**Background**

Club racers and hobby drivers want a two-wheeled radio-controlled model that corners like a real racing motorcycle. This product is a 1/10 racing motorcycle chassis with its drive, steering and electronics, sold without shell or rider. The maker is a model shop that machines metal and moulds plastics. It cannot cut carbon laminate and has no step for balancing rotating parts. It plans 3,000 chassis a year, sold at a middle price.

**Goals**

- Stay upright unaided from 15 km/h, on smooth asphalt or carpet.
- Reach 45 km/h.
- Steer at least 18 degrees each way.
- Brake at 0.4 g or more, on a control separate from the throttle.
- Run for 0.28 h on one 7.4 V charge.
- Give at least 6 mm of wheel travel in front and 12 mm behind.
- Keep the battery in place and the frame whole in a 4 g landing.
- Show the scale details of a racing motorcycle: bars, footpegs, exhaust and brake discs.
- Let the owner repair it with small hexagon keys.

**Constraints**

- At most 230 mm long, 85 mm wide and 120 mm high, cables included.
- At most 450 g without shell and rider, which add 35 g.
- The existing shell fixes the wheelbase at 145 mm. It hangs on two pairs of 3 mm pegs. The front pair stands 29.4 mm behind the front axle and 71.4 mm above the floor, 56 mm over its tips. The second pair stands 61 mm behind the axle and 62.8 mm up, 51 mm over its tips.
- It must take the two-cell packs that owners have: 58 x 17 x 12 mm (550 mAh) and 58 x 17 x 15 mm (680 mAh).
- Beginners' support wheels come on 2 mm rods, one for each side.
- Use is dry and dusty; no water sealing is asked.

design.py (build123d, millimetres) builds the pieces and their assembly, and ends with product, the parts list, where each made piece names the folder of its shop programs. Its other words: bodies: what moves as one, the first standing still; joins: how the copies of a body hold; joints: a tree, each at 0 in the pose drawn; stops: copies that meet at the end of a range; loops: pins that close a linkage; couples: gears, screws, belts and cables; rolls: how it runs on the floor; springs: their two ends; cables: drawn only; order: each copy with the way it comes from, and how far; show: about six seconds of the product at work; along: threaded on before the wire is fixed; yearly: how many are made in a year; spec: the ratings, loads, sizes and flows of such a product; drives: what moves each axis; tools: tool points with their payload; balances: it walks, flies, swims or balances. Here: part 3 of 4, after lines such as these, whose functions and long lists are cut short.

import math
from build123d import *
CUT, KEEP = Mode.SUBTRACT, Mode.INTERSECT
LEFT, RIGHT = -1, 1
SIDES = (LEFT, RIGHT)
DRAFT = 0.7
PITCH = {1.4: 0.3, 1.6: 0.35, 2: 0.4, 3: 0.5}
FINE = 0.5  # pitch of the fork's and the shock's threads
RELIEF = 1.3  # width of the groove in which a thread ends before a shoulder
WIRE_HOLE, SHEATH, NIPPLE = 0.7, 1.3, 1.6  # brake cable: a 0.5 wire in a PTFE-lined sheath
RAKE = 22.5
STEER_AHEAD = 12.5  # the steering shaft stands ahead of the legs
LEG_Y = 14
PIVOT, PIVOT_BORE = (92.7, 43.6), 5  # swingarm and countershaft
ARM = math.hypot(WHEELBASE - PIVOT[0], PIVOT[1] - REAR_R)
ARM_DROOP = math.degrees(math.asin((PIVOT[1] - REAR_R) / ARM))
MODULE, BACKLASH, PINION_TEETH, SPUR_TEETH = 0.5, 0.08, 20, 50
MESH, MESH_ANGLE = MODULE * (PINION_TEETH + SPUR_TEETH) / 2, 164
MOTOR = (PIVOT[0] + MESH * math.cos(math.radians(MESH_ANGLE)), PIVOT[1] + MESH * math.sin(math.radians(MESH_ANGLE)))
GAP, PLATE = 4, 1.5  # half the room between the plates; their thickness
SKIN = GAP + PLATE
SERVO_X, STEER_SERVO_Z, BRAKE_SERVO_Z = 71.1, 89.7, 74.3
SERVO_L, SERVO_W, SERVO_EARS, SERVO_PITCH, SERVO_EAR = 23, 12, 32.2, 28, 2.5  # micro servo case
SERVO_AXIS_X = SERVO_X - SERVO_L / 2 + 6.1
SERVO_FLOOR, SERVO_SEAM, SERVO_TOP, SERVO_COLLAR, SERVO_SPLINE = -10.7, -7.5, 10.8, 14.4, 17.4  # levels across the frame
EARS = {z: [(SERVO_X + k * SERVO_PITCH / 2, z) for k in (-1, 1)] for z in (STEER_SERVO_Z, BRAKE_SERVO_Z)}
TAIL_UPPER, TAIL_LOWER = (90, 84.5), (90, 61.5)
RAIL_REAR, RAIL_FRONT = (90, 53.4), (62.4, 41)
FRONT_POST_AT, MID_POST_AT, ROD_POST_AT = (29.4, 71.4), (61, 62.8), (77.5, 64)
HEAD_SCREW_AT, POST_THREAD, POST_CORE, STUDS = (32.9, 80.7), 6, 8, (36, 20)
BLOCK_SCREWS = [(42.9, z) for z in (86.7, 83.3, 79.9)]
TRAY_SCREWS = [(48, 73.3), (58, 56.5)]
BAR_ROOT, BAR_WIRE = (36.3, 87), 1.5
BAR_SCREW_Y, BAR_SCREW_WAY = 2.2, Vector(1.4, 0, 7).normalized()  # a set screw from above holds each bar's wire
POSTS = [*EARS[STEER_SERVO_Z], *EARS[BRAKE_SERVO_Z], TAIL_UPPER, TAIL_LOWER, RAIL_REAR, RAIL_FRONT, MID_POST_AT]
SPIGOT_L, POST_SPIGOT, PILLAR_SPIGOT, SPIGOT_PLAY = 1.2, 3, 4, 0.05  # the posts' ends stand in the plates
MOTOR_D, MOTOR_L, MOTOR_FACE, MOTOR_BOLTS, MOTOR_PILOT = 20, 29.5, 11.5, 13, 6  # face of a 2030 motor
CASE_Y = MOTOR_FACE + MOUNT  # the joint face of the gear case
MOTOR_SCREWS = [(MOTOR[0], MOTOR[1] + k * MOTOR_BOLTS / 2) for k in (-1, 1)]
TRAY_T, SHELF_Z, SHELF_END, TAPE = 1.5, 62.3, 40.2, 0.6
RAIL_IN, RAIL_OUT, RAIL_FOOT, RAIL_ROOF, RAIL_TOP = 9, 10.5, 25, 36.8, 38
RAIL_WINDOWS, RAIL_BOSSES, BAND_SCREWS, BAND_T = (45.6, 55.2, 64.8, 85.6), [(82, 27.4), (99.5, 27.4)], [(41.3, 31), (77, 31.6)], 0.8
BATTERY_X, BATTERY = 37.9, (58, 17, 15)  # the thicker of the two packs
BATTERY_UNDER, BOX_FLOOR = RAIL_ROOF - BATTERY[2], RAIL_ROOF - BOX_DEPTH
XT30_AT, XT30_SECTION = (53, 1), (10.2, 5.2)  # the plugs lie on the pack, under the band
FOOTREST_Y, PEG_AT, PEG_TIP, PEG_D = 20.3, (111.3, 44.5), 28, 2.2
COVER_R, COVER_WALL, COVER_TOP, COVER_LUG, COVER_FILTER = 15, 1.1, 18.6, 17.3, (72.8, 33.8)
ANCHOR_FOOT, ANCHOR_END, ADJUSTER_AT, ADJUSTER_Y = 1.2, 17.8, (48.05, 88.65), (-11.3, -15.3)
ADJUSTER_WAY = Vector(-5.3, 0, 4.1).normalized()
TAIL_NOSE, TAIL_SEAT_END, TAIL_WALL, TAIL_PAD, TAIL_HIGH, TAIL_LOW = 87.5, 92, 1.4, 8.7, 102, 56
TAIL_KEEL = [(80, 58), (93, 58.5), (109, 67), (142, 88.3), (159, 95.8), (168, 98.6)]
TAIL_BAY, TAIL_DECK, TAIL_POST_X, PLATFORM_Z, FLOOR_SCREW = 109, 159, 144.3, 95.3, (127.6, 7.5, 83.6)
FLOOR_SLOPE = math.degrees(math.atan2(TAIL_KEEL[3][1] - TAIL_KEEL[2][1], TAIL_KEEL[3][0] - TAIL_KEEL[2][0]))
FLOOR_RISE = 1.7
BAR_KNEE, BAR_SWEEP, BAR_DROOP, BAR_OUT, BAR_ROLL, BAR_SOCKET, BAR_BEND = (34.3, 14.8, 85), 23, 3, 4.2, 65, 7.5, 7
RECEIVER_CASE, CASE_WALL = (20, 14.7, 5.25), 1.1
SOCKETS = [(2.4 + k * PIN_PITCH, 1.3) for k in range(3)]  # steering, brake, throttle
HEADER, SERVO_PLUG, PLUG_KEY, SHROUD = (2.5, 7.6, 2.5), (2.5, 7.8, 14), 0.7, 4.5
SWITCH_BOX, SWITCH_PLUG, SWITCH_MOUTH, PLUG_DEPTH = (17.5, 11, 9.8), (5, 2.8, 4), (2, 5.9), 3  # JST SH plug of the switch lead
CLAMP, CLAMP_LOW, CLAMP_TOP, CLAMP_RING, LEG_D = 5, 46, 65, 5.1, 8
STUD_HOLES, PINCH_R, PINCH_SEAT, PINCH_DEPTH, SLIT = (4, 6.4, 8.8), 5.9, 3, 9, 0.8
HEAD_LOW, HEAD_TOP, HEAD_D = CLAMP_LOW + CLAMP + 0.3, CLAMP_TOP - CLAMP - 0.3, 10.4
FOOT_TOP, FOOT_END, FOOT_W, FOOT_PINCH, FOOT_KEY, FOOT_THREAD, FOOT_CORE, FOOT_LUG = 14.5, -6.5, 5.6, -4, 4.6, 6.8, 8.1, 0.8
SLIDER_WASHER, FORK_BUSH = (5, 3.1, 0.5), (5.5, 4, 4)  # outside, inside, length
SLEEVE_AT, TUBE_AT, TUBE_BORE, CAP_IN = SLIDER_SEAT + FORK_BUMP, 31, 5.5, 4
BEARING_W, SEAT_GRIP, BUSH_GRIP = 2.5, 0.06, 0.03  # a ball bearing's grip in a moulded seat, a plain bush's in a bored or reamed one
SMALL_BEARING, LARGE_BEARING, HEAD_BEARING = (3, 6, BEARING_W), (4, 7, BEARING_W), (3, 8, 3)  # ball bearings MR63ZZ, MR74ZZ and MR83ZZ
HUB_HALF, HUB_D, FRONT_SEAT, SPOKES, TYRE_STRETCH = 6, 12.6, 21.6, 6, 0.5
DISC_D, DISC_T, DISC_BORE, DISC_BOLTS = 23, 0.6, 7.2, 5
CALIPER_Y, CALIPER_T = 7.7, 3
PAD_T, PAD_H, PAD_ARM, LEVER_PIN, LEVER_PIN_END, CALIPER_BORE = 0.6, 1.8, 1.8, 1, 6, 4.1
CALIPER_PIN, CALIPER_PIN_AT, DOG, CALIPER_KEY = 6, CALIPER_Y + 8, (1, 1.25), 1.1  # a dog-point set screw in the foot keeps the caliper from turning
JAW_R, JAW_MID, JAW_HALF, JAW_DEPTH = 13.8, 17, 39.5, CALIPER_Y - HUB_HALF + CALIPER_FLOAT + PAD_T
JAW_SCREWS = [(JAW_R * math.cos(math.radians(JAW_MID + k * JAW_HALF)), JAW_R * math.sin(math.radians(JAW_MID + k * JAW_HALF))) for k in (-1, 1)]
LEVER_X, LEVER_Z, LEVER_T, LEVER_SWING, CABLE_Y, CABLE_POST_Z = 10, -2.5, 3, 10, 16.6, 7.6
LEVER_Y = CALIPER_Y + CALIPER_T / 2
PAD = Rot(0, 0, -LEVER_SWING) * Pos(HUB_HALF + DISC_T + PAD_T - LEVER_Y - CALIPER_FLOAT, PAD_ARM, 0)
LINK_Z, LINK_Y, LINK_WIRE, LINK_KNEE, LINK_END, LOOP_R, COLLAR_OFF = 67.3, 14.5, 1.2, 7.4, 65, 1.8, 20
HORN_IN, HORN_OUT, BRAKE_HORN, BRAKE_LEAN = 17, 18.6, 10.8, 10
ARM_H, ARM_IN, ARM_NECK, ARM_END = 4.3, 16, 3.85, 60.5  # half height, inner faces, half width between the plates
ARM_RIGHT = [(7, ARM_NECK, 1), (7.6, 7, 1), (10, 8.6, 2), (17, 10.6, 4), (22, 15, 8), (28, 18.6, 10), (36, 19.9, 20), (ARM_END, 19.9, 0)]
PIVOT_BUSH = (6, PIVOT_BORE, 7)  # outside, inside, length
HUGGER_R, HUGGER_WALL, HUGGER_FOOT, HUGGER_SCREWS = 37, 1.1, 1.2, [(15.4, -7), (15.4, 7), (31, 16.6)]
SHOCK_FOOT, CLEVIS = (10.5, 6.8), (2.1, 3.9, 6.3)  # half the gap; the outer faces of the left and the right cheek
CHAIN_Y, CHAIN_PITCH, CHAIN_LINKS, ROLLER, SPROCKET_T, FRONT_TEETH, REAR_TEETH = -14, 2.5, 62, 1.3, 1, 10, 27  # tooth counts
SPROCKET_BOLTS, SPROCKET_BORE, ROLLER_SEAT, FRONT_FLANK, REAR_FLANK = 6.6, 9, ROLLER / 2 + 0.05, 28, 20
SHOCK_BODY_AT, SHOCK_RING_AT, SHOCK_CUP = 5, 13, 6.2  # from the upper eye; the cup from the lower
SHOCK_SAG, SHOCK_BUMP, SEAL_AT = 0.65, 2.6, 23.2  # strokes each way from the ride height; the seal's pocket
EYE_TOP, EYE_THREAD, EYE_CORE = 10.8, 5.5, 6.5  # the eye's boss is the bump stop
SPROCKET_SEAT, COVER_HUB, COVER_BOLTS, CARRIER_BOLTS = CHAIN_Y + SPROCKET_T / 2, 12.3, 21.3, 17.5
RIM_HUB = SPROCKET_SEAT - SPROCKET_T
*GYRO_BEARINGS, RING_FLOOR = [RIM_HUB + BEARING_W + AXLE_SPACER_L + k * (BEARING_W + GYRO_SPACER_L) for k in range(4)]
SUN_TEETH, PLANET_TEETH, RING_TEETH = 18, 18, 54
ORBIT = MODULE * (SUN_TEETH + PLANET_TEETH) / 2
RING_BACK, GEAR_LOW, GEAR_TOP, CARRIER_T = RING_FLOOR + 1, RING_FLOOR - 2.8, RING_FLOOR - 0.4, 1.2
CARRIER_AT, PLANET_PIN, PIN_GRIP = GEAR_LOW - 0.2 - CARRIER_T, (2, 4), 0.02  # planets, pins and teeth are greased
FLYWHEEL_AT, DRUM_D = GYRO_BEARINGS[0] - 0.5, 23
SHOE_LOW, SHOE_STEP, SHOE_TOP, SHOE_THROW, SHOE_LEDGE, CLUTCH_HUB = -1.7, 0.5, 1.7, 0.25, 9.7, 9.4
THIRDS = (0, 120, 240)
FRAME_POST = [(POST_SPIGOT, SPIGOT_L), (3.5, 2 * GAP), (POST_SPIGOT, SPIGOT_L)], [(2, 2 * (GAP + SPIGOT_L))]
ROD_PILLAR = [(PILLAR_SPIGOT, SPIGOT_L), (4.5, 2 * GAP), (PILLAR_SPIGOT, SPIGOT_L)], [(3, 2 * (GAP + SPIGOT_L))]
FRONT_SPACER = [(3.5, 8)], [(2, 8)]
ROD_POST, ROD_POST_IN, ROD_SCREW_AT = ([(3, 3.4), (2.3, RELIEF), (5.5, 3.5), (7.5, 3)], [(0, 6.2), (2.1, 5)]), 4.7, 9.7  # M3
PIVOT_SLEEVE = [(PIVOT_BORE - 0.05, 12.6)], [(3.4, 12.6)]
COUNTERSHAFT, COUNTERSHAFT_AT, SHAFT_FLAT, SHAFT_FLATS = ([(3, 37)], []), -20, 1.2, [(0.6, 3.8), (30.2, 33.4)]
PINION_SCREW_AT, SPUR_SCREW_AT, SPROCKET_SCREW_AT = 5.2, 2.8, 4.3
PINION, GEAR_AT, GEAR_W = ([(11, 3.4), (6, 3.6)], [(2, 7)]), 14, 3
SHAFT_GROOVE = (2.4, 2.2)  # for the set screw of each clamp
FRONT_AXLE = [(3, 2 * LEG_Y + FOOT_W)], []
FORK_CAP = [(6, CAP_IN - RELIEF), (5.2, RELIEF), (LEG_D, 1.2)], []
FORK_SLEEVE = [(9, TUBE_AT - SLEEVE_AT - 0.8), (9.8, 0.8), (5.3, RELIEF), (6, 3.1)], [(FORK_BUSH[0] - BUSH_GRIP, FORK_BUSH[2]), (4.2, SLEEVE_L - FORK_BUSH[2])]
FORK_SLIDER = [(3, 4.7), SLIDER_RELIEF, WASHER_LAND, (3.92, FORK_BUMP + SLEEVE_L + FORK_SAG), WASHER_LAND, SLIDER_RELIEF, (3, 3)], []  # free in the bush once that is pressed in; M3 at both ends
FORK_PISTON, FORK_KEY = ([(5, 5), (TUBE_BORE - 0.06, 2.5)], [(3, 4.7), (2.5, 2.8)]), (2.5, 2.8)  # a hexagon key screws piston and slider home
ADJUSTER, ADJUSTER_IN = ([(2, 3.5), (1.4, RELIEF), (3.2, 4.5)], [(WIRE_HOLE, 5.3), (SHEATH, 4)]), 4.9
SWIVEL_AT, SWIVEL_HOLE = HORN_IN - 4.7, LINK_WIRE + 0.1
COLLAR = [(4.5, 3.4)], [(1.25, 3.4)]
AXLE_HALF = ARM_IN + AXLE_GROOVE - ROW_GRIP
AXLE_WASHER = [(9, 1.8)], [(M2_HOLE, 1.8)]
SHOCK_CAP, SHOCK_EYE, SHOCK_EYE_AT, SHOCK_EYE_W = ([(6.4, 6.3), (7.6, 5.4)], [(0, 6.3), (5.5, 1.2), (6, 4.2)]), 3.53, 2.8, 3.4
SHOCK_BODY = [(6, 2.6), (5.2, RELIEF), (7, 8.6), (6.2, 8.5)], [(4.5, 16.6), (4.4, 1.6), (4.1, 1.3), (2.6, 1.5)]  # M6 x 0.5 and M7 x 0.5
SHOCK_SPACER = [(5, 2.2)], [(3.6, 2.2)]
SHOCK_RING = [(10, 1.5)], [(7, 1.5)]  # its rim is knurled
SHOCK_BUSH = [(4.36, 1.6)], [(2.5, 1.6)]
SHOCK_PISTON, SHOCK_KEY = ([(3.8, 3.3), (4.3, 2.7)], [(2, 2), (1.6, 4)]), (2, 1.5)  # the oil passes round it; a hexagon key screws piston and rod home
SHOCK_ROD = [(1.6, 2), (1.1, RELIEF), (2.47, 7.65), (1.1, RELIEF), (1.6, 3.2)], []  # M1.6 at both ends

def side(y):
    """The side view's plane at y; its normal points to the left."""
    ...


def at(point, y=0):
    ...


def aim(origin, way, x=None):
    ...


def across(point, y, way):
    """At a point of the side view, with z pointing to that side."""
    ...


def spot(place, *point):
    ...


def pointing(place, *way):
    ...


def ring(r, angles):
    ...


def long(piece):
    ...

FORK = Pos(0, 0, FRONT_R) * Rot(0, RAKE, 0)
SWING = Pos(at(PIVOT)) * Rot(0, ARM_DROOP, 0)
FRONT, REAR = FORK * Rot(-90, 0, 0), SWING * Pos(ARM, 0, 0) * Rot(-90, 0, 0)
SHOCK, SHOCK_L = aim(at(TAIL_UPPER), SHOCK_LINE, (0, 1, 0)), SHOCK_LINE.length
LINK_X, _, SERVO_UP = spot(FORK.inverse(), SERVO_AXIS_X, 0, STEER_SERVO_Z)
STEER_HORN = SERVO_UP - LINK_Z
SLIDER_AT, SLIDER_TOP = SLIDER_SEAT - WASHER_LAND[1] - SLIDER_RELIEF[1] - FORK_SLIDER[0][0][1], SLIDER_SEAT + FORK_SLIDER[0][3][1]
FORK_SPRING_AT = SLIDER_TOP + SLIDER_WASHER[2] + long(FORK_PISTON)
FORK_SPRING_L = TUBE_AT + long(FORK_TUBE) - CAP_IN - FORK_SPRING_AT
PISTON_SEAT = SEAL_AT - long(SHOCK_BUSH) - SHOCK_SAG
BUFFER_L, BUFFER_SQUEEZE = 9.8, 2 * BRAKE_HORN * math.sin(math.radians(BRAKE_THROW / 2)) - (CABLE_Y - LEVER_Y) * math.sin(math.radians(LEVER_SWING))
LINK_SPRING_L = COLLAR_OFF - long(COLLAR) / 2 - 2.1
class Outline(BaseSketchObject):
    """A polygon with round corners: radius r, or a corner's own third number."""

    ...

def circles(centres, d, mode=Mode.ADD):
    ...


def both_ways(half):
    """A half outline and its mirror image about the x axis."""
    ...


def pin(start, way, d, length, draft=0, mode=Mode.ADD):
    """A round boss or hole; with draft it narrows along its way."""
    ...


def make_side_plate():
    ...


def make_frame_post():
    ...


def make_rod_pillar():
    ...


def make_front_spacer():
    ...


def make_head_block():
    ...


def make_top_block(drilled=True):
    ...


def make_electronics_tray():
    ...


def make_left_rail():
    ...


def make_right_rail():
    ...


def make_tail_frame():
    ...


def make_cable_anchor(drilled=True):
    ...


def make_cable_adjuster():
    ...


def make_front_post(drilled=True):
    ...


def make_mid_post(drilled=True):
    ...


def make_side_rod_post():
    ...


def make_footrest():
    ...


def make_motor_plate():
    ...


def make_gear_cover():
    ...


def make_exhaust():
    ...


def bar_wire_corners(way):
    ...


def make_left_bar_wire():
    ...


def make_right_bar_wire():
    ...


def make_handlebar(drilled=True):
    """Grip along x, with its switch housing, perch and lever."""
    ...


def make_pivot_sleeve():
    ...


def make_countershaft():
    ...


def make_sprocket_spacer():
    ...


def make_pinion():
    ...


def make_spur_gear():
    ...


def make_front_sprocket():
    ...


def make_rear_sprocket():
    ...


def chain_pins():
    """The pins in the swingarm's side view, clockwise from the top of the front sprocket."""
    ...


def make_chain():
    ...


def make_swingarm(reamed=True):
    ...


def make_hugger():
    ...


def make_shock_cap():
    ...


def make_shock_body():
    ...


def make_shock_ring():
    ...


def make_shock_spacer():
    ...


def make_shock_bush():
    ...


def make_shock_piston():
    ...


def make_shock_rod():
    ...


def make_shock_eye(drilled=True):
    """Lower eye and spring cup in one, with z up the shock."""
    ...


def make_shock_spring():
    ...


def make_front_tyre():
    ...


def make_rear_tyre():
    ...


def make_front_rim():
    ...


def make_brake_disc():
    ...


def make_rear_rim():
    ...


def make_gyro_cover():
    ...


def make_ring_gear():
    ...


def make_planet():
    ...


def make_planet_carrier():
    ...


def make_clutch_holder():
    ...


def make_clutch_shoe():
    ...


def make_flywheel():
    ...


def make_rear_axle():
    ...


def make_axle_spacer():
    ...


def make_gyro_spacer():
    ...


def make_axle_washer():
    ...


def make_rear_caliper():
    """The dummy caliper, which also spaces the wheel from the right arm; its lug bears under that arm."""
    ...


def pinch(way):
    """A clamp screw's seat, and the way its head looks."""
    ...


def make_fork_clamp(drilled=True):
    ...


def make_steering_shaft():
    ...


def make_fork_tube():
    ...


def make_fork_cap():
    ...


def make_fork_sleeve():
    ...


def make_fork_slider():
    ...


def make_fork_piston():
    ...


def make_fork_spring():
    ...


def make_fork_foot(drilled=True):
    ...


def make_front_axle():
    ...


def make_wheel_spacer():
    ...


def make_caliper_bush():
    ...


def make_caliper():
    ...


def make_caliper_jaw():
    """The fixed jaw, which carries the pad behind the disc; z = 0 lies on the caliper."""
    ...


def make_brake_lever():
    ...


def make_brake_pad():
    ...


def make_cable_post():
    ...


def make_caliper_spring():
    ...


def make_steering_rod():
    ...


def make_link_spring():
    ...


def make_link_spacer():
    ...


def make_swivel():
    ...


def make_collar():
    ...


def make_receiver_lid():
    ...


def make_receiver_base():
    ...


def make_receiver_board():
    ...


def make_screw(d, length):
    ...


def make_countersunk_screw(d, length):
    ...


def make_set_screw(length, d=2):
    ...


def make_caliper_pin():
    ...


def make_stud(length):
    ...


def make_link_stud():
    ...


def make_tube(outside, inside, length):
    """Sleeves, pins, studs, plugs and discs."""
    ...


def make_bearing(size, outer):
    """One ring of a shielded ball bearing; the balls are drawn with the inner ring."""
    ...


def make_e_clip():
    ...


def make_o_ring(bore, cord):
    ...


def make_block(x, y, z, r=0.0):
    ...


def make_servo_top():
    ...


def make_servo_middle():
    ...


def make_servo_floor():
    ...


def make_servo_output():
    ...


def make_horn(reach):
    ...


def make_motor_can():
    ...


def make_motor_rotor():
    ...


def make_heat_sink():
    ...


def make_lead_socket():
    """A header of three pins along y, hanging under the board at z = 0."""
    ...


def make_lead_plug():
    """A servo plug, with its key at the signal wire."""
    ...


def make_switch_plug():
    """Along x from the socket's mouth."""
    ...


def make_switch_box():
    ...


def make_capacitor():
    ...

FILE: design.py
def make_battery():
    with BuildPart() as pack:
        Box(*BATTERY)
        fillet(pack.edges().filter_by(Axis.X), 1.5)
    return pack.part


def make_power_plug(male):
    """One half of an XT30 pair, along x from the face where they meet."""
    y, z = (v / 2 for v in XT30_SECTION)
    with BuildPart() as plug:
        with BuildSketch(Plane.YZ):
            Outline(both_ways([(-y, z, 0.5), (y, z, 2.2)]))
        extrude(amount=-10 if male else 4.6)
        with BuildSketch(Plane.XY.offset(-z)):  # grooves for the fingers
            with Locations((-8.2 if male else 2.8, -0.8)):
                with GridLocations(0.9, 0, 3, 1):
                    Rectangle(0.4, 7)
        extrude(amount=0.25, mode=CUT)
        for pole in (-2.5, 2.5):
            pin((0, pole, 0), (-1, 0, 0), 3.6, 5.5, mode=CUT if male else Mode.ADD)
    return plug.part


def make_balance_plug():
    with BuildPart() as plug:
        Box(7.7, 9.8, 4)
        with Locations((3.3, 0, 0)):
            Box(1.1, 10.8, 4)
        with Locations((0, -2.5, -2.3), (0, 2.5, -2.3)):
            Box(7.7, 0.8, 0.6)
        with Locations(*[(-3.85, y, 0) for y in (-2.5, 0, 2.5)]):
            Box(3, 1, 1, mode=CUT)
    return plug.part


def make_rubber_band():
    """It runs aslant from a screw on each rail, down round the plugs, and presses them and the pack upward."""
    low, outside = BATTERY_UNDER - XT30_SECTION[1] + 0.15, CASE_Y + BAND_T
    (front, _), (rear, _) = BAND_SCREWS
    run = [(-CASE_Y, RAIL_FOOT), (-4.5, low), (XT30_AT[1] + 4.5, low), (CASE_Y, RAIL_FOOT)]
    with BuildPart() as band:
        with BuildSketch(Plane.YZ.offset(front - 3)):
            Outline([*run, (outside, RAIL_FOOT), (outside, RAIL_FOOT - 0.4), *[(y, z - BAND_T) for y, z in run[2:0:-1]], (-outside, RAIL_FOOT - 0.4), (-outside, RAIL_FOOT)])
        extrude(amount=rear - front + 6)
        with BuildSketch():
            Outline([(rear - 2, -outside), (rear + 2, -outside), (rear + 2, -CASE_Y), (front + 2, CASE_Y), (front + 2, outside), (front - 2, outside), (front - 2, CASE_Y), (rear - 2, -CASE_Y)])
        extrude(amount=RAIL_TOP, mode=KEEP)
        for way, (x, z) in zip((RIGHT, LEFT), BAND_SCREWS):
            with BuildSketch(side(way * CASE_Y)):
                Outline([(x - 2, RAIL_FOOT, 0), (x + 2, RAIL_FOOT, 0), (x + 2, z + 2, 1.9), (x - 2, z + 2, 1.9)])
                circles([(x, z)], 1.6, CUT)
            extrude(amount=-way * BAND_T)
    return band.part


# ================================================================ where the pieces go
def heading(angle):
    return math.cos(math.radians(angle)), 0, math.sin(math.radians(angle))


def angle_of(v):
    return math.degrees(math.atan2(v.Y, v.X))


def up(z):
    return Pos(0, 0, z)


def pair(point, y):
    return [across(point, way * y, way) for way in SIDES]


def radial(place, z, r):
    return place * Pos(r, 0, z) * Rot(0, 90, 0)


FLIP = Rot(180, 0, 0)
SHAFT_ANGLE = angle_of(chain_pins()[0]) - ARM_DROOP + 2 * 360 / FRONT_TEETH
PINION_ANGLE = MESH_ANGLE + 180 + 180 / PINION_TEETH - (SHAFT_ANGLE - MESH_ANGLE) * SPUR_TEETH / PINION_TEETH
SHAFT, ROTOR = aim(at(PIVOT), (0, 1, 0), heading(SHAFT_ANGLE)), aim(at(MOTOR), (0, 1, 0), heading(PINION_ANGLE))
STEP_UP = 1 + RING_TEETH / SUN_TEETH
WHEEL_ANGLE = -angle_of(chain_pins()[CHAIN_LINKS // 2 - 1] - Vector(ARM, 0))
WHEEL, CLUTCH = REAR * Rot(0, 0, WHEEL_ANGLE), REAR * Rot(0, 0, STEP_UP * WHEEL_ANGLE)
SERVOS = [across((SERVO_AXIS_X, STEER_SERVO_Z), 0, RIGHT), across((SERVO_AXIS_X, BRAKE_SERVO_Z), 0, LEFT)]
HORNS = [aim(SERVOS[0].position, (0, 1, 0), heading(270 - RAKE)), aim(SERVOS[1].position, (0, -1, 0), heading(90 + BRAKE_LEAN))]
LINK = FORK * aim((LINK_X, LINK_Y, LINK_Z), (1, 0, 0), (0, 0, 1))  # z along the steering rod, from its swivel
PULL = aim(spot(HORNS[1], BRAKE_HORN, 0, LINK_Y), heading(3), heading(93))  # z along the brake wires' tail
SWIVELS = [FORK * aim((LINK_X, SWIVEL_AT, LINK_Z), (0, 1, 0), (1, 0, 0)), aim(spot(HORNS[1], BRAKE_HORN, 0, SWIVEL_AT), (0, -1, 0), heading(3))]
COLLARS = [LINK * up(k * COLLAR_OFF - long(COLLAR) / 2) for k in (-1, 1)] + [PULL * up(2.1 + BUFFER_L)]
LEGS = [FORK * Pos(0, way * LEG_Y, 0) for way in SIDES]
CLAMPS = [FORK * up(CLAMP_TOP - CLAMP / 2), FORK * up(CLAMP_LOW + CLAMP / 2) * FLIP]
LEVERS = [FORK * aim((LEVER_X, way * LEVER_Y, LEVER_Z), (way, 0, 0), (0, way, 0)) for way in SIDES]
DISCS = [FRONT * up(-HUB_HALF - DISC_T), FRONT * up(HUB_HALF), WHEEL * up(COVER_HUB)]
PLANETS = [WHEEL * Rot(0, 0, a) * Pos(ORBIT, 0, GEAR_LOW) * Rot(0, 0, (180 - WHEEL_ANGLE * RING_TEETH) / PLANET_TEETH) for a in THIRDS]
SMALL_BEARINGS = [FRONT * up(-HUB_HALF), FRONT * up(HUB_HALF - BEARING_W), SHAFT * up(-RAIL_IN), SHAFT * up(RAIL_IN - BEARING_W)]
HEAD_BEARINGS = [FORK * Pos(-STEER_AHEAD, 0, z) for z in (HEAD_LOW, HEAD_TOP - HEAD_BEARING[2])]
LARGE_BEARINGS = [WHEEL * up(z) for z in (RIM_HUB, COVER_HUB - BEARING_W, *GYRO_BEARINGS)]
RECEIVER = Pos(40.6, -13, SHELF_Z + 0.2 - 15.5 * math.tan(math.radians(DRAFT))) * Rot(DRAFT, 0, 0)
HEADERS = [RECEIVER * Pos(x, y, TAPE + CASE_WALL) for x, y in SOCKETS]
CONTROLLER = across((43, 55.8), GAP, RIGHT)
SWITCH = Pos(123.4, 0, TAIL_KEEL[2][1] + FLOOR_RISE + (123.4 - TAIL_BAY) * math.tan(math.radians(FLOOR_SLOPE))) * Rot(0, -FLOOR_SLOPE, 0)
SWITCH_SOCKET = SWITCH * up(TAPE) * Pos(SWITCH_BOX[0] / 2, *SWITCH_MOUTH)
BULLET_L = 25  # sleeved plugs of the three motor leads
BULLETS = [aim(top, heading(angle)) for top, angle in (((54, -22.2, 68), 238.5), ((56.4, -18.6, 66), 245), ((57.2, -21.6, 64.5), 238.5))]
POWER_PLUG, BALANCE_PLUG = Pos(*XT30_AT, BATTERY_UNDER - XT30_SECTION[1] / 2), Pos(84, -5, 18.6)
FUSE, FUSE_L = POWER_PLUG * aim((8, 2.5, 0), (1, 0, 0)), 10

def handlebar_place(way):
    *_, knee, end = bar_wire_corners(way)
    out = (end - knee).normalized()
    return aim(knee + out * BAR_OUT, out.cross(Vector(1, 0, 0)), out) * Rot(-BAR_ROLL * (way == LEFT), 0, 0)


if __name__ == "__main__":
    side_plate, frame_post, clamp, caliper = make_side_plate(), make_frame_post(), make_fork_clamp(), make_caliper()
    disc, planet, shoe, handlebar = make_brake_disc(), make_planet(), make_clutch_shoe(), make_handlebar()
    assembly = Compound(children=[
        *[Location(side(y)) * side_plate for y in (-GAP, SKIN)],  # Side plate
        *[across(p, -GAP - SPIGOT_L, RIGHT) * frame_post for p in POSTS],  # Frame post
        across(ROD_POST_AT, -GAP - SPIGOT_L, RIGHT) * make_rod_pillar(),  # Rod pillar-1
        *[place * make_front_spacer() for place in pair(FRONT_POST_AT, SKIN)],  # Front spacer
        FORK * make_head_block(),  # Head block-1
        Location() * make_top_block(),  # Top block-1
        Location() * make_electronics_tray(),  # Electronics tray-1
        Location() * make_left_rail(),  # Left rail-1
        Location() * make_right_rail(),  # Right rail-1
        Location() * make_tail_frame(),  # Tail frame-1
        Location() * make_cable_anchor(),  # Cable anchor-1
        *[aim(at(ADJUSTER_AT, y) - ADJUSTER_WAY * ADJUSTER_IN, ADJUSTER_WAY) * make_cable_adjuster() for y in ADJUSTER_Y],  # Cable adjuster
        *[place * make_front_post() for place in pair(FRONT_POST_AT, SKIN + long(FRONT_SPACER))],  # Front post
        *[place * make_mid_post() for place in pair(MID_POST_AT, SKIN)],  # Mid post
        across(FRONT_POST_AT, STUDS[0] / 2, LEFT) * make_stud(STUDS[0]),  # Front stud-1
        across(MID_POST_AT, STUDS[1] / 2, LEFT) * make_stud(STUDS[1]),  # Mid stud-1
        *[place * make_side_rod_post() for place in pair(ROD_POST_AT, SKIN - ROD_POST_IN)],  # Side rod post
        Location() * make_footrest(),  # Footrest-1
        Location(side(CASE_Y)) * make_motor_plate(),  # Motor plate-1
        Location() * make_gear_cover(),  # Gear cover-1
        Location() * make_exhaust(),  # Exhaust-1
        Location() * make_left_bar_wire(),  # Left bar wire-1
        Location() * make_right_bar_wire(),  # Right bar wire-1
        *[handlebar_place(way) * handlebar for way in SIDES],  # Handlebar
        across(MOTOR, MOTOR_FACE, RIGHT) * make_motor_can(),  # Motor can-1
        ROTOR * up(MOTOR_FACE) * make_motor_rotor(),  # Motor rotor-1
        ROTOR * up(GEAR_AT - 0.1) * make_pinion(),  # Pinion-1
        SHAFT * up(COUNTERSHAFT_AT) * make_countershaft(),  # Countershaft-1
        SHAFT * up(RAIL_IN) * make_spur_gear(),  # Spur gear-1
        SHAFT * up(SPROCKET_SEAT) * FLIP * make_front_sprocket(),  # Front sprocket-1
        SHAFT * up(SPROCKET_SEAT) * make_sprocket_spacer(),  # Sprocket spacer-1
        SHAFT * up(-long(PIVOT_SLEEVE) / 2) * make_pivot_sleeve(),  # Pivot sleeve-1
        SHAFT * up(-PIVOT_BUSH[2] / 2) * make_tube(*PIVOT_BUSH),  # Pivot bush-1
        SWING * Location(side(CHAIN_Y)) * make_chain(),  # Chain-1
        SWING * make_swingarm(),  # Swingarm-1
        SWING * make_hugger(),  # Hugger-1
        SHOCK * up(-SHOCK_EYE_AT) * make_shock_cap(),  # Shock cap-1
        SHOCK * up(SHOCK_BODY_AT) * make_shock_body(),  # Shock body-1
        SHOCK * up(SHOCK_RING_AT) * make_shock_ring(),  # Shock ring-1
        SHOCK * up(SHOCK_BODY_AT - 1.5) * make_tube(5.4, 0, 1.8),  # Shock gasket-1
        SHOCK * up(SEAL_AT + 0.65) * make_o_ring(2.4, 1),  # Shock seal-1
        SHOCK * up(SEAL_AT - long(SHOCK_BUSH)) * make_shock_bush(),  # Shock bush-1
        SHOCK * up(PISTON_SEAT - long(SHOCK_PISTON)) * make_shock_piston(),  # Shock piston-1
        SHOCK * up(PISTON_SEAT - RELIEF - SHOCK_ROD[0][0][1]) * make_shock_rod(),  # Shock rod-1
        SHOCK * up(SHOCK_L) * FLIP * make_shock_eye(),  # Shock eye-1
        SHOCK * up(SHOCK_RING_AT + long(SHOCK_RING)) * make_shock_spring(),  # Shock spring-1
        *[place * make_shock_spacer() for place in pair(TAIL_UPPER, GAP - long(SHOCK_SPACER))],  # Shock spacer
        WHEEL * make_rear_tyre(),  # Rear tyre-1
        WHEEL * make_rear_rim(),  # Rear rim-1
        WHEEL * make_gyro_cover(),  # Gyro cover-1
        WHEEL * up(RIM_HUB) * make_rear_sprocket(),  # Rear sprocket-1
        REAR * up(-AXLE_HALF) * Rot(0, 0, 90) * make_rear_axle(),  # Rear axle-1
        REAR * make_ring_gear(),  # Ring gear-1
        *[place * planet for place in PLANETS],  # Planet
        WHEEL * up(CARRIER_AT) * make_planet_carrier(),  # Planet carrier-1
        *[WHEEL * Pos(x, y, CARRIER_AT) * make_tube(PLANET_PIN[0], 0, PLANET_PIN[1]) for x, y in ring(ORBIT, THIRDS)],  # Planet pin
        CLUTCH * make_clutch_holder(),  # Clutch holder-1
        *[CLUTCH * Rot(0, 0, a) * shoe for a in THIRDS],  # Clutch shoe
        WHEEL * up(SHOE_STEP + 0.6) * make_o_ring(2 * SHOE_LEDGE - 0.2, 1),  # Clutch ring-1
        WHEEL * up(FLYWHEEL_AT) * make_flywheel(),  # Flywheel-1
        *[WHEEL * up(z) * make_axle_spacer() for z in (-ARM_IN, RIM_HUB + BEARING_W)],  # Axle spacer
        *[WHEEL * up(z + BEARING_W) * make_gyro_spacer() for z in GYRO_BEARINGS],  # Gyro spacer
        REAR * make_rear_caliper(),  # Rear caliper-1
        *[SWING * place * make_axle_washer() for place in pair((ARM, 0), ARM_RIGHT[-1][1])],  # Axle washer
        *[place * clamp for place in CLAMPS],  # Fork clamp
        FORK * Pos(-STEER_AHEAD, 0, CLAMP_LOW) * make_steering_shaft(),  # Steering shaft-1
        *[leg * up(TUBE_AT) * make_fork_tube() for leg in LEGS],  # Fork tube
        *[leg * up(FORK_SPRING_AT + FORK_SPRING_L) * make_fork_cap() for leg in LEGS],  # Fork cap
        *[leg * up(SLEEVE_AT) * make_fork_sleeve() for leg in LEGS],  # Fork sleeve
        *[leg * up(SLEEVE_AT) * make_tube(*FORK_BUSH) for leg in LEGS],  # Fork bush
        *[leg * up(SLIDER_AT) * make_fork_slider() for leg in LEGS],  # Fork slider
        *[leg * up(z) * make_tube(*SLIDER_WASHER) for z in (FOOT_TOP, SLIDER_TOP) for leg in LEGS],  # Slider washer
        *[leg * up(FORK_SPRING_AT - long(FORK_PISTON)) * make_fork_piston() for leg in LEGS],  # Fork piston
        *[leg * up(FORK_SPRING_AT) * make_fork_spring() for leg in LEGS],  # Fork spring
        *[leg * make_fork_foot() for leg in LEGS],  # Fork foot
        FRONT * up(-long(FRONT_AXLE) / 2) * make_front_axle(),  # Front axle-1
        *[FORK * place * make_wheel_spacer() for place in pair((0, 0), HUB_HALF)],  # Wheel spacer
        *[FORK * place * make_caliper_bush() for place in pair((0, 0), CALIPER_Y)],  # Caliper bush
        FRONT * make_front_tyre(),  # Front tyre-1
        FRONT * make_front_rim(),  # Front rim-1
        *[place * disc for place in DISCS],  # Brake disc
        *[FORK * Location(side(y)) * caliper for y in (-CALIPER_Y, CALIPER_Y + CALIPER_T)],  # Caliper
        *[FORK * aim((0, way * CALIPER_Y, 0), (0, -way, 0), heading(JAW_MID)) * make_caliper_jaw() for way in SIDES],  # Caliper jaw
        *[place * make_brake_lever() for place in LEVERS],  # Brake lever
        *[place * PAD * Pos(-PAD_T / 2, 0, 0) * make_brake_pad() for place in LEVERS],  # Brake pad
        *[place * Pos(CALIPER_Y - JAW_DEPTH + PAD_T / 2 - LEVER_Y, PAD_ARM, 0) * make_brake_pad() for place in LEVERS],  # Brake pad
        *[FORK * aim((LEVER_PIN_END + 0.4, way * LEVER_Y, LEVER_Z), (1, 0, 0)) * make_tube(LEVER_PIN, 0.6, 8) for way in SIDES],  # Lever pin
        *[FORK * place * make_caliper_pin() for place in pair((0, FOOT_KEY), CALIPER_PIN_AT)],  # Caliper pin
        *[FORK * aim((LEVER_X, way * (CALIPER_Y + 0.2), CABLE_POST_Z), (0, way, 0), (0, 0, 1)) * make_cable_post() for way in SIDES],  # Cable post
        *[FORK * Pos(LEVER_X, way * CABLE_Y, LEVER_Z + 0.9) * make_caliper_spring() for way in SIDES],  # Caliper spring
        *[FORK * Pos(LEVER_X, way * CABLE_Y, LEVER_Z - 0.9 - NIPPLE) * make_tube(NIPPLE, 0.5, NIPPLE) for way in SIDES],  # Wire nipple
        *[place * make_servo_top() for place in SERVOS],  # Servo top
        *[place * make_servo_middle() for place in SERVOS],  # Servo middle
        *[place * make_servo_floor() for place in SERVOS],  # Servo floor
        *[place * make_servo_output() for place in SERVOS],  # Servo output
        HORNS[0] * make_horn(STEER_HORN),  # Steering horn-1
        HORNS[1] * make_horn(BRAKE_HORN),  # Brake horn-1
        *[place * make_swivel() for place in SWIVELS],  # Swivel
        *[place * up(6.45) * make_e_clip() for place in SWIVELS],  # Swivel clip
        FORK * up(LINK_Z) * make_steering_rod(),  # Steering rod-1
        *[LINK * up(z) * make_link_spring() for z in (-2.1 - LINK_SPRING_L, 2.1)],  # Link spring
        *[place * make_collar() for place in COLLARS],  # Collar
        FORK * Pos(-STEER_AHEAD, STUD_HOLES[1], CLAMP_TOP) * make_link_stud(),  # Link stud-1
        FORK * Pos(-STEER_AHEAD, STUD_HOLES[1], CLAMP_TOP) * make_link_spacer(),  # Link spacer-1
        PULL * up(-2.4) * make_tube(LINK_WIRE, 0, 30.4),  # Brake wire tail-1
        PULL * up(2.1) * make_tube(3.2, LINK_WIRE, BUFFER_L),  # Brake buffer-1
        PULL * up(2.1 + BUFFER_L + long(COLLAR)) * make_tube(1.9, LINK_WIRE, 13.5),  # Wire sleeve-1
        Pos(BATTERY_X + BATTERY[0] / 2, 0, RAIL_ROOF - BATTERY[2] / 2) * make_battery(),  # Battery-1
        Location() * make_rubber_band(),  # Rubber band-1
        POWER_PLUG * make_power_plug(True),  # Controller plug-1
        POWER_PLUG * make_power_plug(False),  # Battery plug-1
        FUSE * make_tube(3, 0, FUSE_L),  # Fuse-1
        BALANCE_PLUG * make_balance_plug(),  # Balance plug-1
        BULLETS[0] * make_tube(2.8, 0, BULLET_L),  # Orange motor plug-1
        BULLETS[1] * make_tube(2.8, 0, BULLET_L),  # Yellow motor plug-1
        BULLETS[2] * make_tube(2.8, 0, BULLET_L),  # Blue motor plug-1
        CONTROLLER * up(TAPE) * make_block(21, 24.5, 10, 1),  # Speed controller-1
        CONTROLLER * Pos(-2.5, 0, TAPE + 10) * make_heat_sink(),  # Controller heat sink-1
        across((60.2, 49), SKIN, RIGHT) * make_capacitor(),  # Capacitor-1
        RECEIVER * up(TAPE) * make_receiver_base(),  # Receiver base-1
        RECEIVER * up(TAPE + CASE_WALL) * make_receiver_board(),  # Receiver board-1
        RECEIVER * up(TAPE) * make_receiver_lid(),  # Receiver lid-1
        *[place * make_lead_socket() for place in HEADERS],  # Receiver socket
        *[place * up(-HEADER[2]) * make_lead_plug() for place in HEADERS],  # Receiver plug
        SWITCH * up(TAPE) * make_switch_box(),  # Switch box-1
        SWITCH_SOCKET * make_switch_plug(),  # Switch plug-1
        *[place * make_block(14, 9, TAPE) for place in (CONTROLLER * Pos(0, -1.5, 0), RECEIVER * Pos(-5, 0, 0) * Rot(0, 0, 90), SWITCH)],  # Foam tape
        *[place * make_bearing(SMALL_BEARING, False) for place in SMALL_BEARINGS],  # Small bearing inner
        *[place * make_bearing(SMALL_BEARING, True) for place in SMALL_BEARINGS],  # Small bearing outer
        *[place * make_bearing(HEAD_BEARING, False) for place in HEAD_BEARINGS],  # Head bearing inner
        *[place * make_bearing(HEAD_BEARING, True) for place in HEAD_BEARINGS],  # Head bearing outer
        *[place * make_bearing(LARGE_BEARING, False) for place in LARGE_BEARINGS],  # Large bearing inner
        *[place * make_bearing(LARGE_BEARING, True) for place in LARGE_BEARINGS],  # Large bearing outer
        *[across(p, way * (SKIN + SERVO_EAR), way) * make_screw(2, 8) for z, way in ((BRAKE_SERVO_Z, LEFT), (STEER_SERVO_Z, RIGHT)) for p in EARS[z]],  # Servo screw
        *[across(p, way * SKIN, way) * make_screw(2, 5) for p, way in ((EARS[STEER_SERVO_Z][1], LEFT), *[(p, RIGHT) for p in EARS[BRAKE_SERVO_Z]])],  # Plate screw
        across(EARS[STEER_SERVO_Z][0], -SKIN - ANCHOR_FOOT, LEFT) * make_screw(2, 6),  # Anchor screw-1
        across(BLOCK_SCREWS[1], -SKIN - ANCHOR_FOOT, LEFT) * make_screw(2, 8),  # Anchor foot screw-1
        *[across(p, -SKIN, LEFT) * make_screw(2, 5) for p in (HEAD_SCREW_AT, *TRAY_SCREWS)],  # Block screw
        *[across(p, SKIN, RIGHT) * make_screw(2, 5) for p in (HEAD_SCREW_AT, *TRAY_SCREWS, *BLOCK_SCREWS[::2])],  # Block screw
        *[place * make_screw(2, 8) for place in pair(TAIL_LOWER, TAIL_PAD) + pair(TAIL_UPPER, TAIL_PAD)],  # Tail screw
        *[across(p, -RAIL_IN, LEFT) * make_screw(2, 8) for p in (RAIL_REAR, RAIL_FRONT)],  # Rail screw
        *[across(p, CASE_Y, RIGHT) * make_countersunk_screw(2, 12) for p in (RAIL_REAR, RAIL_FRONT)],  # Motor plate screw
        *[across(p, CASE_Y, RIGHT) * make_countersunk_screw(2, 5) for p in MOTOR_SCREWS],  # Motor screw
        *[across(p, -FOOTREST_Y, LEFT) * make_screw(1.6, 10) for p in RAIL_BOSSES],  # Footrest screw
        across(RAIL_BOSSES[0], COVER_LUG, RIGHT) * make_screw(1.6, 7),  # Cover screw-1
        across(RAIL_BOSSES[1], COVER_LUG + 3, RIGHT) * make_screw(1.6, 10),  # Exhaust screw-1
        *[across(BAND_SCREWS[k], way * (CASE_Y + BAND_T), way) * make_screw(1.6, 4) for k, way in ((0, LEFT), (1, LEFT), (0, RIGHT))],  # Band screw
        Pos(FLOOR_SCREW) * make_screw(1.6, 3),  # Floor screw-1
        SWING * across(SHOCK_FOOT, -CLEVIS[1], LEFT) * make_screw(2, 10),  # Shock screw-1
        *[SWING * Pos(x, y, ARM_H + HUGGER_FOOT) * make_screw(1.6, 5) for x, y in HUGGER_SCREWS],  # Hugger screw
        *[SWING * place * make_countersunk_screw(2, 8) for place in pair((ARM, 0), ARM_RIGHT[-1][1] + long(AXLE_WASHER))],  # Axle screw
        *[WHEEL * Pos(x, y, RIM_HUB) * FLIP * make_screw(1.6, 5) for x, y in ring(SPROCKET_BOLTS, THIRDS)],  # Sprocket screw
        *[WHEEL * Pos(x, y, CARRIER_AT) * FLIP * make_screw(1.6, 5) for x, y in ring(CARRIER_BOLTS, THIRDS)],  # Carrier screw
        *[WHEEL * Pos(x, y, 10.4) * make_screw(1.6, 5) for x, y in ring(COVER_BOLTS, range(30, 360, 60))],  # Gyro screw
        *[place * Pos(x, y, 0) * make_screw(1.4, 4) for place in (DISCS[0] * FLIP, DISCS[1] * up(DISC_T), DISCS[2] * up(DISC_T)) for x, y in ring(DISC_BOLTS, THIRDS)],  # Disc screw
        *[place * aim(*pinch(way)) * make_screw(2, 8) for place in CLAMPS for way in SIDES],  # Clamp screw
        *[place * aim((-STEER_AHEAD - SHAFT_GROOVE[0] / 2 - 2.5, 0, 0), (-1, 0, 0)) * make_set_screw(2.5) for place in CLAMPS],  # Shaft set screw
        *[leg * aim((-FOOT_W / 2, 0, FOOT_PINCH), (-1, 0, 0)) * make_screw(1.6, 6) for leg in LEGS],  # Foot screw
        *[FORK * across(p, way * (CALIPER_Y + CALIPER_T), way) * make_screw(1.6, 6) for way in SIDES for p in JAW_SCREWS],  # Jaw screw
        *[place * up(HORN_OUT) * make_screw(2, 4) for place in SERVOS],  # Horn screw
        radial(ROTOR, GEAR_AT - 0.1 + PINION_SCREW_AT, 2.75) * make_set_screw(2),  # Set screw-1
        *[radial(SHAFT, z, SHAFT_FLAT + 2) * make_set_screw(2) for z in (RAIL_IN + SPUR_SCREW_AT, SPROCKET_SEAT - SPROCKET_SCREW_AT)],  # Set screw
        *[radial(place, long(COLLAR) / 2, LINK_WIRE / 2 + 2) * make_set_screw(2, 1.6) for place in COLLARS],  # Collar screw
        *[radial(place, ROD_SCREW_AT, 3.6) * make_set_screw(2.5) for place in pair(ROD_POST_AT, SKIN - ROD_POST_IN)],  # Rod screw
        *[aim(at(BAR_ROOT, way * BAR_SCREW_Y) + BAR_SCREW_WAY * (BAR_WIRE / 2 + 3), BAR_SCREW_WAY) * make_set_screw(3, 1.6) for way in SIDES],  # Bar screw
    ])


# ================================================================ the product
def all_of(name, count, first=1):
    return [f"{name}-{k}" for k in range(first, first + count)]


def nth(name, *numbers):
    return [f"{name}-{k}" for k in numbers]


def one(*names, k=1):
    return [f"{name}-{k}" for name in names]


def two(*names):
    return one(*names) + one(*names, k=2)


def thread(male, d, z0, z1, pitch=None, x=0, y=0):
    return {"male": male, "d": d, "pitch": pitch or PITCH[d], "from": [x, y, z0], "to": [x, y, z1]}


def end_thread(piece, end, pitch=None):
    """The male thread on a turned piece's first (0) or last (-1) step."""
    d, length = piece[0][end]
    start = long(piece) - length if end else 0
    return thread(True, d, start, start + length, pitch)


def made(name, material, finish, *threads, **more):
    return {name: {"folder": name.lower().replace(" ", "_"), "material": material, "finish": finish, **({"threads": list(threads)} if threads else {}), **more}}


def bought(name, what, material, finish, grams=None, **more):
    return {name: {"bought": what, "material": material, "finish": finish, **({"grams": grams} if grams else {}), **more}}


def metal_screw(name, d, length):
    return bought(name, f"button head socket screw M{d} x {length}", "steel", BLACK_STEEL, threads=[thread(True, d, 0, -length)])


def plastic_screw(name, d, length):
    return bought(name, f"thread-forming button head socket screw for plastics {d} x {length}", "steel", BLACK_STEEL, threads=[thread(True, d, 0, -length, -PITCH[d])])


def put(copies, way=None, travel=30, **more):
    return {"put": [copies] if isinstance(copies, str) else copies, **({"from": list(way), "travel": travel} if way else {}), **more}


def group(name, *steps):
    return {"group": name, "steps": list(steps)}


def bearing(size, k):
    return [f"{size} bearing inner-{k}", f"{size} bearing outer-{k}"]


def hinge(name, on, moves, place, **more):
    return {"name": name, "type": "hinge", "on": on, "moves": moves, "at": spot(place, 0, 0, 0), "axis": pointing(place, 0, 0, 1), **more}


def slide(name, on, moves, place, travel, **more):
    return {**hinge(name, on, moves, place, range=travel, **more), "type": "slide"}


def spring(copy, first, second, place, z0, z1):
    return {"copy": copy, "from": [first, spot(place, 0, 0, z0)], "to": [second, spot(place, 0, 0, z1)]}


def cable(d, finish, *way):
    """way: points on the frame, or (body, point); the cable runs smoothly through them."""
    way = [p if isinstance(p[0], str) else ("frame", p) for p in way]
    points = [Vector(*p) for _, p in way]
    steps = [(b - a).normalized() for a, b in zip(points, points[1:])]
    ways = [steps[0], *[(a + b).normalized() for a, b in zip(steps, steps[1:])], steps[-1]]
    return {"d": d, "finish": finish, "through": [[body, tuple(p), tuple(w)] for (body, _), p, w in zip(way, points, ways)]}


def lead(colours, d, *way):
    """A flat lead of three wires: each point with the way in which they lie side by side."""
    return [cable(d, colour, *[tuple(Vector(*p) + Vector(*beside).normalized() * d * k) for p, beside in way]) for k, colour in zip((-1, 0, 1), colours)]


NYLON, ACETAL, ALUMINIUM, STEEL, BRASS, STAINLESS = "PA6-GF30", "acetal (POM)", "aluminium 6061-T6", "free-cutting steel 11SMnPb30", "brass C360", "stainless steel 303"
HARDENING = "stainless steel 420"
BLACK, GREY, BLACK_STEEL, WHITE = "#2b2c30 plastic", "#3a3c42 plastic", "blackened steel", "white plastic"
BLACK_ANODISED, GOLD_ANODISED, GREY_ANODISED = "#34363b anodised aluminium", "#c9a845 anodised aluminium", "#a9abb8 anodised aluminium"
RED, ORANGE, YELLOW, BLUE, BROWN, JET = "#d42a24 plastic", "#ee5a1e plastic", "#ecc51c plastic", "#3a6cc0 plastic", "#7a2e1c plastic", "#161618 plastic"
SERVO, BRUSHLESS = "digital micro servo 9 g, metal gears, 6 V, 0.15 N m", "brushless inrunner motor 2030, 4650 rpm/V, 7.4 V, 18 A peak"
ESC, XT30 = "brushless speed controller 18 A, 2S, with 6 V 2 A regulator and low-voltage cut-off", "XT30 plug pair, 30 A"
TO_LEFT, TO_RIGHT, ABOVE, BELOW = (0, -1, 0), (0, 1, 0), (0, 0, 1), (0, 0, -1)
LEG_UP, LEG_DOWN, LEG_BACK, LEG_FORE = (pointing(FORK, *way) for way in ((0, 0, 1), (0, 0, -1), (1, 0, 0), (-1, 0, 0)))
SHOCK_DOWN, SHOCK_UP, ARM_UP = pointing(SHOCK, 0, 0, 1), pointing(SHOCK, 0, 0, -1), pointing(SWING, 0, 0, 1)
RECEIVER_DOWN, PACK_TILT = pointing(RECEIVER, 0, 0, -1), 13
OUT, HANDS = {1: TO_LEFT, 2: TO_RIGHT}, ((1, "left"), (2, "right"))
BULLET_NAMES = ("Orange motor plug", "Yellow motor plug", "Blue motor plug")
FINAL = SPUR_TEETH / PINION_TEETH * REAR_TEETH / FRONT_TEETH

pieces = {
    **made("Side plate", "aluminium 7075-T6", "#33353a anodised aluminium"),
    **made("Frame post", ALUMINIUM, BLACK_ANODISED, thread(False, 2, 0, long(FRAME_POST))),
    **made("Rod pillar", ALUMINIUM, BLACK_ANODISED, thread(False, 3, 0, long(ROD_PILLAR))),
    **made("Front spacer", ALUMINIUM, BLACK_ANODISED, thread(False, 2, 0, long(FRONT_SPACER))),
    **{k: v for name in ("Head block", "Top block", "Electronics tray", "Left rail", "Right rail", "Footrest", "Swingarm", "Fork clamp", "Caliper jaw", "Front rim", "Rear rim",
                         "Gyro cover") for k, v in made(name, NYLON, BLACK).items()},
    **made("Front post", NYLON, BLACK, thread(False, 2, 0, POST_THREAD)),
    **made("Mid post", NYLON, BLACK, thread(False, 2, 0, POST_THREAD)),
    **made("Tail frame", NYLON, GREY),
    **made("Gear cover", NYLON, GREY),
    **made("Handlebar", "PA6", GREY),
    **made("Cable anchor", NYLON, BLACK, *[{"male": False, "d": 2, "pitch": 0.4, "from": tuple(at(ADJUSTER_AT, y)), "to": tuple(at(ADJUSTER_AT, y) - ADJUSTER_WAY * 5.5)} for y in ADJUSTER_Y]),
    **made("Fork foot", NYLON, BLACK, thread(False, 3, FOOT_TOP, FOOT_TOP - FOOT_THREAD),
           {"male": False, "d": 2, "pitch": PITCH[2], "from": [0, -FOOT_W / 2, FOOT_KEY], "to": [0, FOOT_W / 2, FOOT_KEY]}),
    **made("Shock eye", NYLON, BLACK, thread(False, 1.6, EYE_TOP, EYE_TOP - EYE_THREAD)),

    **{k: v for name in ("Exhaust", "Hugger") for k, v in made(name, "ABS", GREY).items()},
    **made("Receiver base", "ABS", BLACK),
    **made("Receiver lid", "ABS", BLACK),
    **made("Receiver board", "FR4", "green"),
    **made("Rear caliper", "ABS", "#c9a845 plastic"),
    **made("Ring gear", "zinc", "zinc"),  # die-cast: its hub is clamped in the axle's row, and its flats hold the clutch's torque
    **{k: v for name in ("Clutch holder", "Clutch shoe") for k, v in made(name, ACETAL, WHITE).items()},
    **made("Planet", "PA6", "#e4dcc0 plastic"),
    **made("Front tyre", "rubber", "#34363a rubber"),
    **made("Rear tyre", "rubber", "#34363a rubber"),
    **made("Cable adjuster", STAINLESS, "stainless steel", end_thread(ADJUSTER, 0)),
    **made("Side rod post", ALUMINIUM, "aluminium", end_thread(ROD_POST, 0)),
    **made("Motor plate", ALUMINIUM, BLACK_ANODISED),
    **{k: v for name in ("Steering rod", "Brake disc") for k, v in made(name, "stainless steel 304", "stainless steel").items()},
    **{k: v for name in ("Pinion", "Spur gear", "Front sprocket", "Flywheel") for k, v in made(name, STEEL, "steel").items()},
    **made("Rear sprocket", "steel C45", BLACK_STEEL),
    **{k: v for name in ("Countershaft", "Front axle", "Rear axle") for k, v in made(name, STAINLESS, "stainless steel").items()},
    **{k: v for name in ("Sprocket spacer", "Pivot sleeve", "Axle spacer", "Gyro spacer", "Wheel spacer", "Caliper bush", "Collar", "Cable post", "Shock bush") for k, v in made(name, BRASS, "brass").items()},
    **{k: v for name in ("Axle washer", "Planet carrier") for k, v in made(name, ALUMINIUM, "aluminium").items()},
    **{k: v for name in ("Swivel", "Shock spacer", "Link spacer") for k, v in made(name, ALUMINIUM, BLACK_ANODISED).items()},
    **made("Shock cap", ALUMINIUM, "aluminium", thread(False, 6, 7.5, long(SHOCK_CAP), FINE)),
    **made("Shock body", ALUMINIUM, "aluminium", end_thread(SHOCK_BODY, 0, FINE), thread(True, 7, 2.6 + RELIEF, 12.5, FINE)),
    **made("Shock ring", ALUMINIUM, "aluminium", thread(False, 7, 0, 1.5, FINE)),
    **made("Shock piston", BRASS, "brass", thread(False, 1.6, 2, long(SHOCK_PISTON))),
    **made("Shock rod", HARDENING, "stainless steel", end_thread(SHOCK_ROD, 0), end_thread(SHOCK_ROD, -1)),
    **made("Fork tube", ALUMINIUM, GREY_ANODISED, thread(False, 6, 0, 5, FINE), thread(False, 6, 28, 33, FINE)),
    **made("Fork cap", ALUMINIUM, "aluminium", end_thread(FORK_CAP, 0, FINE)),
    **made("Fork sleeve", ALUMINIUM, GREY_ANODISED, end_thread(FORK_SLEEVE, -1, FINE)),
    **made("Fork slider", HARDENING, "stainless steel", end_thread(FORK_SLIDER, 0), end_thread(FORK_SLIDER, -1)),
    **made("Steering shaft", HARDENING, "stainless steel"),
    **made("Fork piston", ACETAL, WHITE, thread(False, 3, 0, FORK_PISTON[1][0][1])),
    **made("Caliper", ALUMINIUM, GOLD_ANODISED),
    **made("Brake lever", ALUMINIUM, GOLD_ANODISED),
    **made("Brake pad", "phenolic laminate", "#5a4030 plastic"),
    **made("Shock spring", "spring steel", "#ee4a22 paint"),
    **{k: v for name in ("Fork spring", "Link spring", "Caliper spring", "Left bar wire", "Right bar wire") for k, v in made(name, "stainless spring steel 301", "stainless steel").items()},
    **bought("Motor can", BRUSHLESS, "aluminium", "#1f3f9a paint", 34, threads=[thread(False, 2, 0, -4, y=k * MOTOR_BOLTS / 2) for k in SIDES]),
    **bought("Motor rotor", BRUSHLESS, "steel", "steel", 6),
    **bought("Servo top", SERVO, "pa6", BLACK, 3),
    **bought("Servo middle", SERVO, "aluminium", "#6fb0f0 paint", 6),
    **bought("Servo floor", SERVO, "pa6", GREY, 1),
    **bought("Servo output", SERVO, "brass", "brass", 0.7, threads=[thread(False, 2, SERVO_SPLINE, SERVO_SPLINE - 4)]),
    **bought("Steering horn", "servo horn, single arm, 14 mm, 21-tooth spline", "pom", WHITE, 0.3),
    **bought("Brake horn", "servo horn, single arm, 11 mm, 21-tooth spline", "pom", WHITE, 0.3),
    **bought("Chain", "miniature roller chain, pitch 2.5, 62 links", "steel", "grey steel", 3.7),
    **bought("Battery", "lithium polymer battery pack 2S, 7.4 V, 680 mAh, 25C, with balance lead", "lithium polymer", "#5a1c1c plastic", 37.5),
    **bought("Fuse", "in-line time-lag fuse 10 A, 3 x 10, in heat-shrink", "ceramic", RED, 0.3),  # below the lasting 13.75 A of the smaller pack
    **bought("Rubber band", "rubber band 2 x 0.8, 35 long flat", "rubber", "black rubber", flexible=True),
    **bought("Controller plug", XT30, "pa6", YELLOW, 1),
    **bought("Battery plug", XT30, "pa6", YELLOW, 0.8),
    **{k: v for name, colour in zip(BULLET_NAMES, (ORANGE, YELLOW, BLUE)) for k, v in bought(name, "bullet connector pair 2 mm, 25 A, in heat-shrink", "brass", colour, 0.5).items()},
    **bought("Balance plug", "JST XH plug, 3 poles", "pa6", WHITE, 0.3),
    **bought("Speed controller", ESC, "abs", BLACK, 13),
    **bought("Controller heat sink", ESC, "aluminium", "#55585e paint", 3),
    **bought("Capacitor", "electrolytic capacitor 470 uF 16 V", "aluminium", "aluminium", 1.2),
    **bought("Receiver socket", "pin header 1 x 3, 2.54 pitch, 3 A", "pa6", JET, 0.1),
    **bought("Receiver plug", "keyed servo plug Futaba J, 3 poles, 2.54 pitch, 3 A", "pa6", JET, 0.3),
    **bought("Switch plug", "keyed plug JST SH, 3 poles, 1 mm pitch", "pa6", WHITE, 0.05),
    **bought("Switch box", "electronic on-off switch module for the speed controller, 6 V, with JST SH socket", "abs", GREY, 3),
    **bought("Foam tape", "double-sided foam tape pad 14 x 9", "foam", JET),
    **bought("Brake wire tail", "twisted ends of two stainless brake wires 0.5", "stainless steel", "stainless steel"),
    **bought("Brake buffer", "silicone tube 3.2 x 1, 60 Shore A", "silicone", "#d8dcdc plastic"),
    **bought("Wire nipple", "crimp nipple 1.6 for wire 0.5", "brass", "brass"),
    **bought("Wire sleeve", "heat-shrink sleeve 2", "pvc", "#eed55a plastic"),
    **bought("Link stud", "shoulder screw 2.2 x 3, thread-forming 1.6 x 4", "steel", "grey steel", threads=[thread(True, 1.6, 0, -4, -0.35)]),
    **{k: v for part in ("inner", "outer") for size, what, grams in (("Small", "MR63ZZ 3 x 6 x 2.5", 0.14), ("Large", "MR74ZZ 4 x 7 x 2.5", 0.17), ("Head", "MR83ZZ 3 x 8 x 3", 0.33))
       for k, v in bought(f"{size} bearing {part}", f"ball bearing {what}", "steel", "steel", grams).items()},
    **{k: v for name, length in zip(("Front stud", "Mid stud"), STUDS) for k, v in bought(name, f"threaded stud M2 x {length} with hexagon socket", "steel", "steel", threads=[thread(True, 2, 0, length)]).items()},
    "Shock seal": {"bought": "ORING 2.4x1", "material": "rubber NBR"},  # the shock holds silicone oil, with a little air for the rod's volume
    **bought("Shock gasket", "rubber sealing disc 5.4 x 1.8", "rubber NBR", "black rubber"),
    "Clutch ring": {"bought": "ORING 19.2x1", "material": "rubber NBR"},
    "Swivel clip": {"bought": "DIN6799 1.5"},
    **bought("Lever pin", "slotted spring pin 1 x 8", "steel", "steel"),
    **bought("Caliper pin", "socket set screw with dog point ISO 4028 M2 x 6", "steel", BLACK_STEEL, threads=[thread(True, 2, 0, DOG[1] - CALIPER_PIN)]),
    **bought("Planet pin", "hardened and ground dowel pin ISO 8734 2 x 4", "steel", "steel"),
    **bought("Fork bush", "plain bush 4 x 5.5 x 4, self-lubricating, PTFE-filled", "PTFE", "#55585e plastic"),
    **bought("Pivot bush", "plain bush 5 x 6 x 7, self-lubricating, PTFE-filled", "PTFE", "#55585e plastic"),
    **bought("Slider washer", "shim washer 3.1 x 5 x 0.5", "stainless steel", "stainless steel"),
    # Set screws and all other screws in metal go in with thread-locking compound.
    "Set screw": {"bought": "ISO4026 M2x2", "finish": BLACK_STEEL},
    "Collar screw": {"bought": "ISO4026 M1.6x2", "finish": BLACK_STEEL},
    "Shaft set screw": {"bought": "ISO4026 M2x2.5", "finish": BLACK_STEEL},
    "Rod screw": {"bought": "ISO4026 M2x2.5", "finish": BLACK_STEEL},
    "Bar screw": {"bought": "ISO4026 M1.6x3", "finish": BLACK_STEEL},
    "Motor plate screw": {"bought": "ISO10642 M2x12", "finish": BLACK_STEEL},
    "Motor screw": {"bought": "ISO10642 M2x5", "finish": BLACK_STEEL},
    "Axle screw": {"bought": "ISO10642 M2x8", "finish": "grey steel"},
    **{k: v for name, length in (("Servo", 8), ("Plate", 5), ("Anchor", 6), ("Tail", 8), ("Rail", 8), ("Horn", 4)) for k, v in metal_screw(f"{name} screw", 2, length).items()},
    **{k: v for name, d, length in (("Anchor foot", 2, 8), ("Block", 2, 5), ("Footrest", 1.6, 10), ("Cover", 1.6, 7), ("Exhaust", 1.6, 10), ("Band", 1.6, 4), ("Floor", 1.6, 3), ("Shock", 2, 10), ("Clamp", 2, 8),
                                    ("Hugger", 1.6, 5), ("Sprocket", 1.6, 5), ("Carrier", 1.6, 5), ("Gyro", 1.6, 5), ("Foot", 1.6, 6), ("Jaw", 1.6, 6), ("Disc", 1.4, 4))
       for k, v in plastic_screw(f"{name} screw", d, length).items()},
}
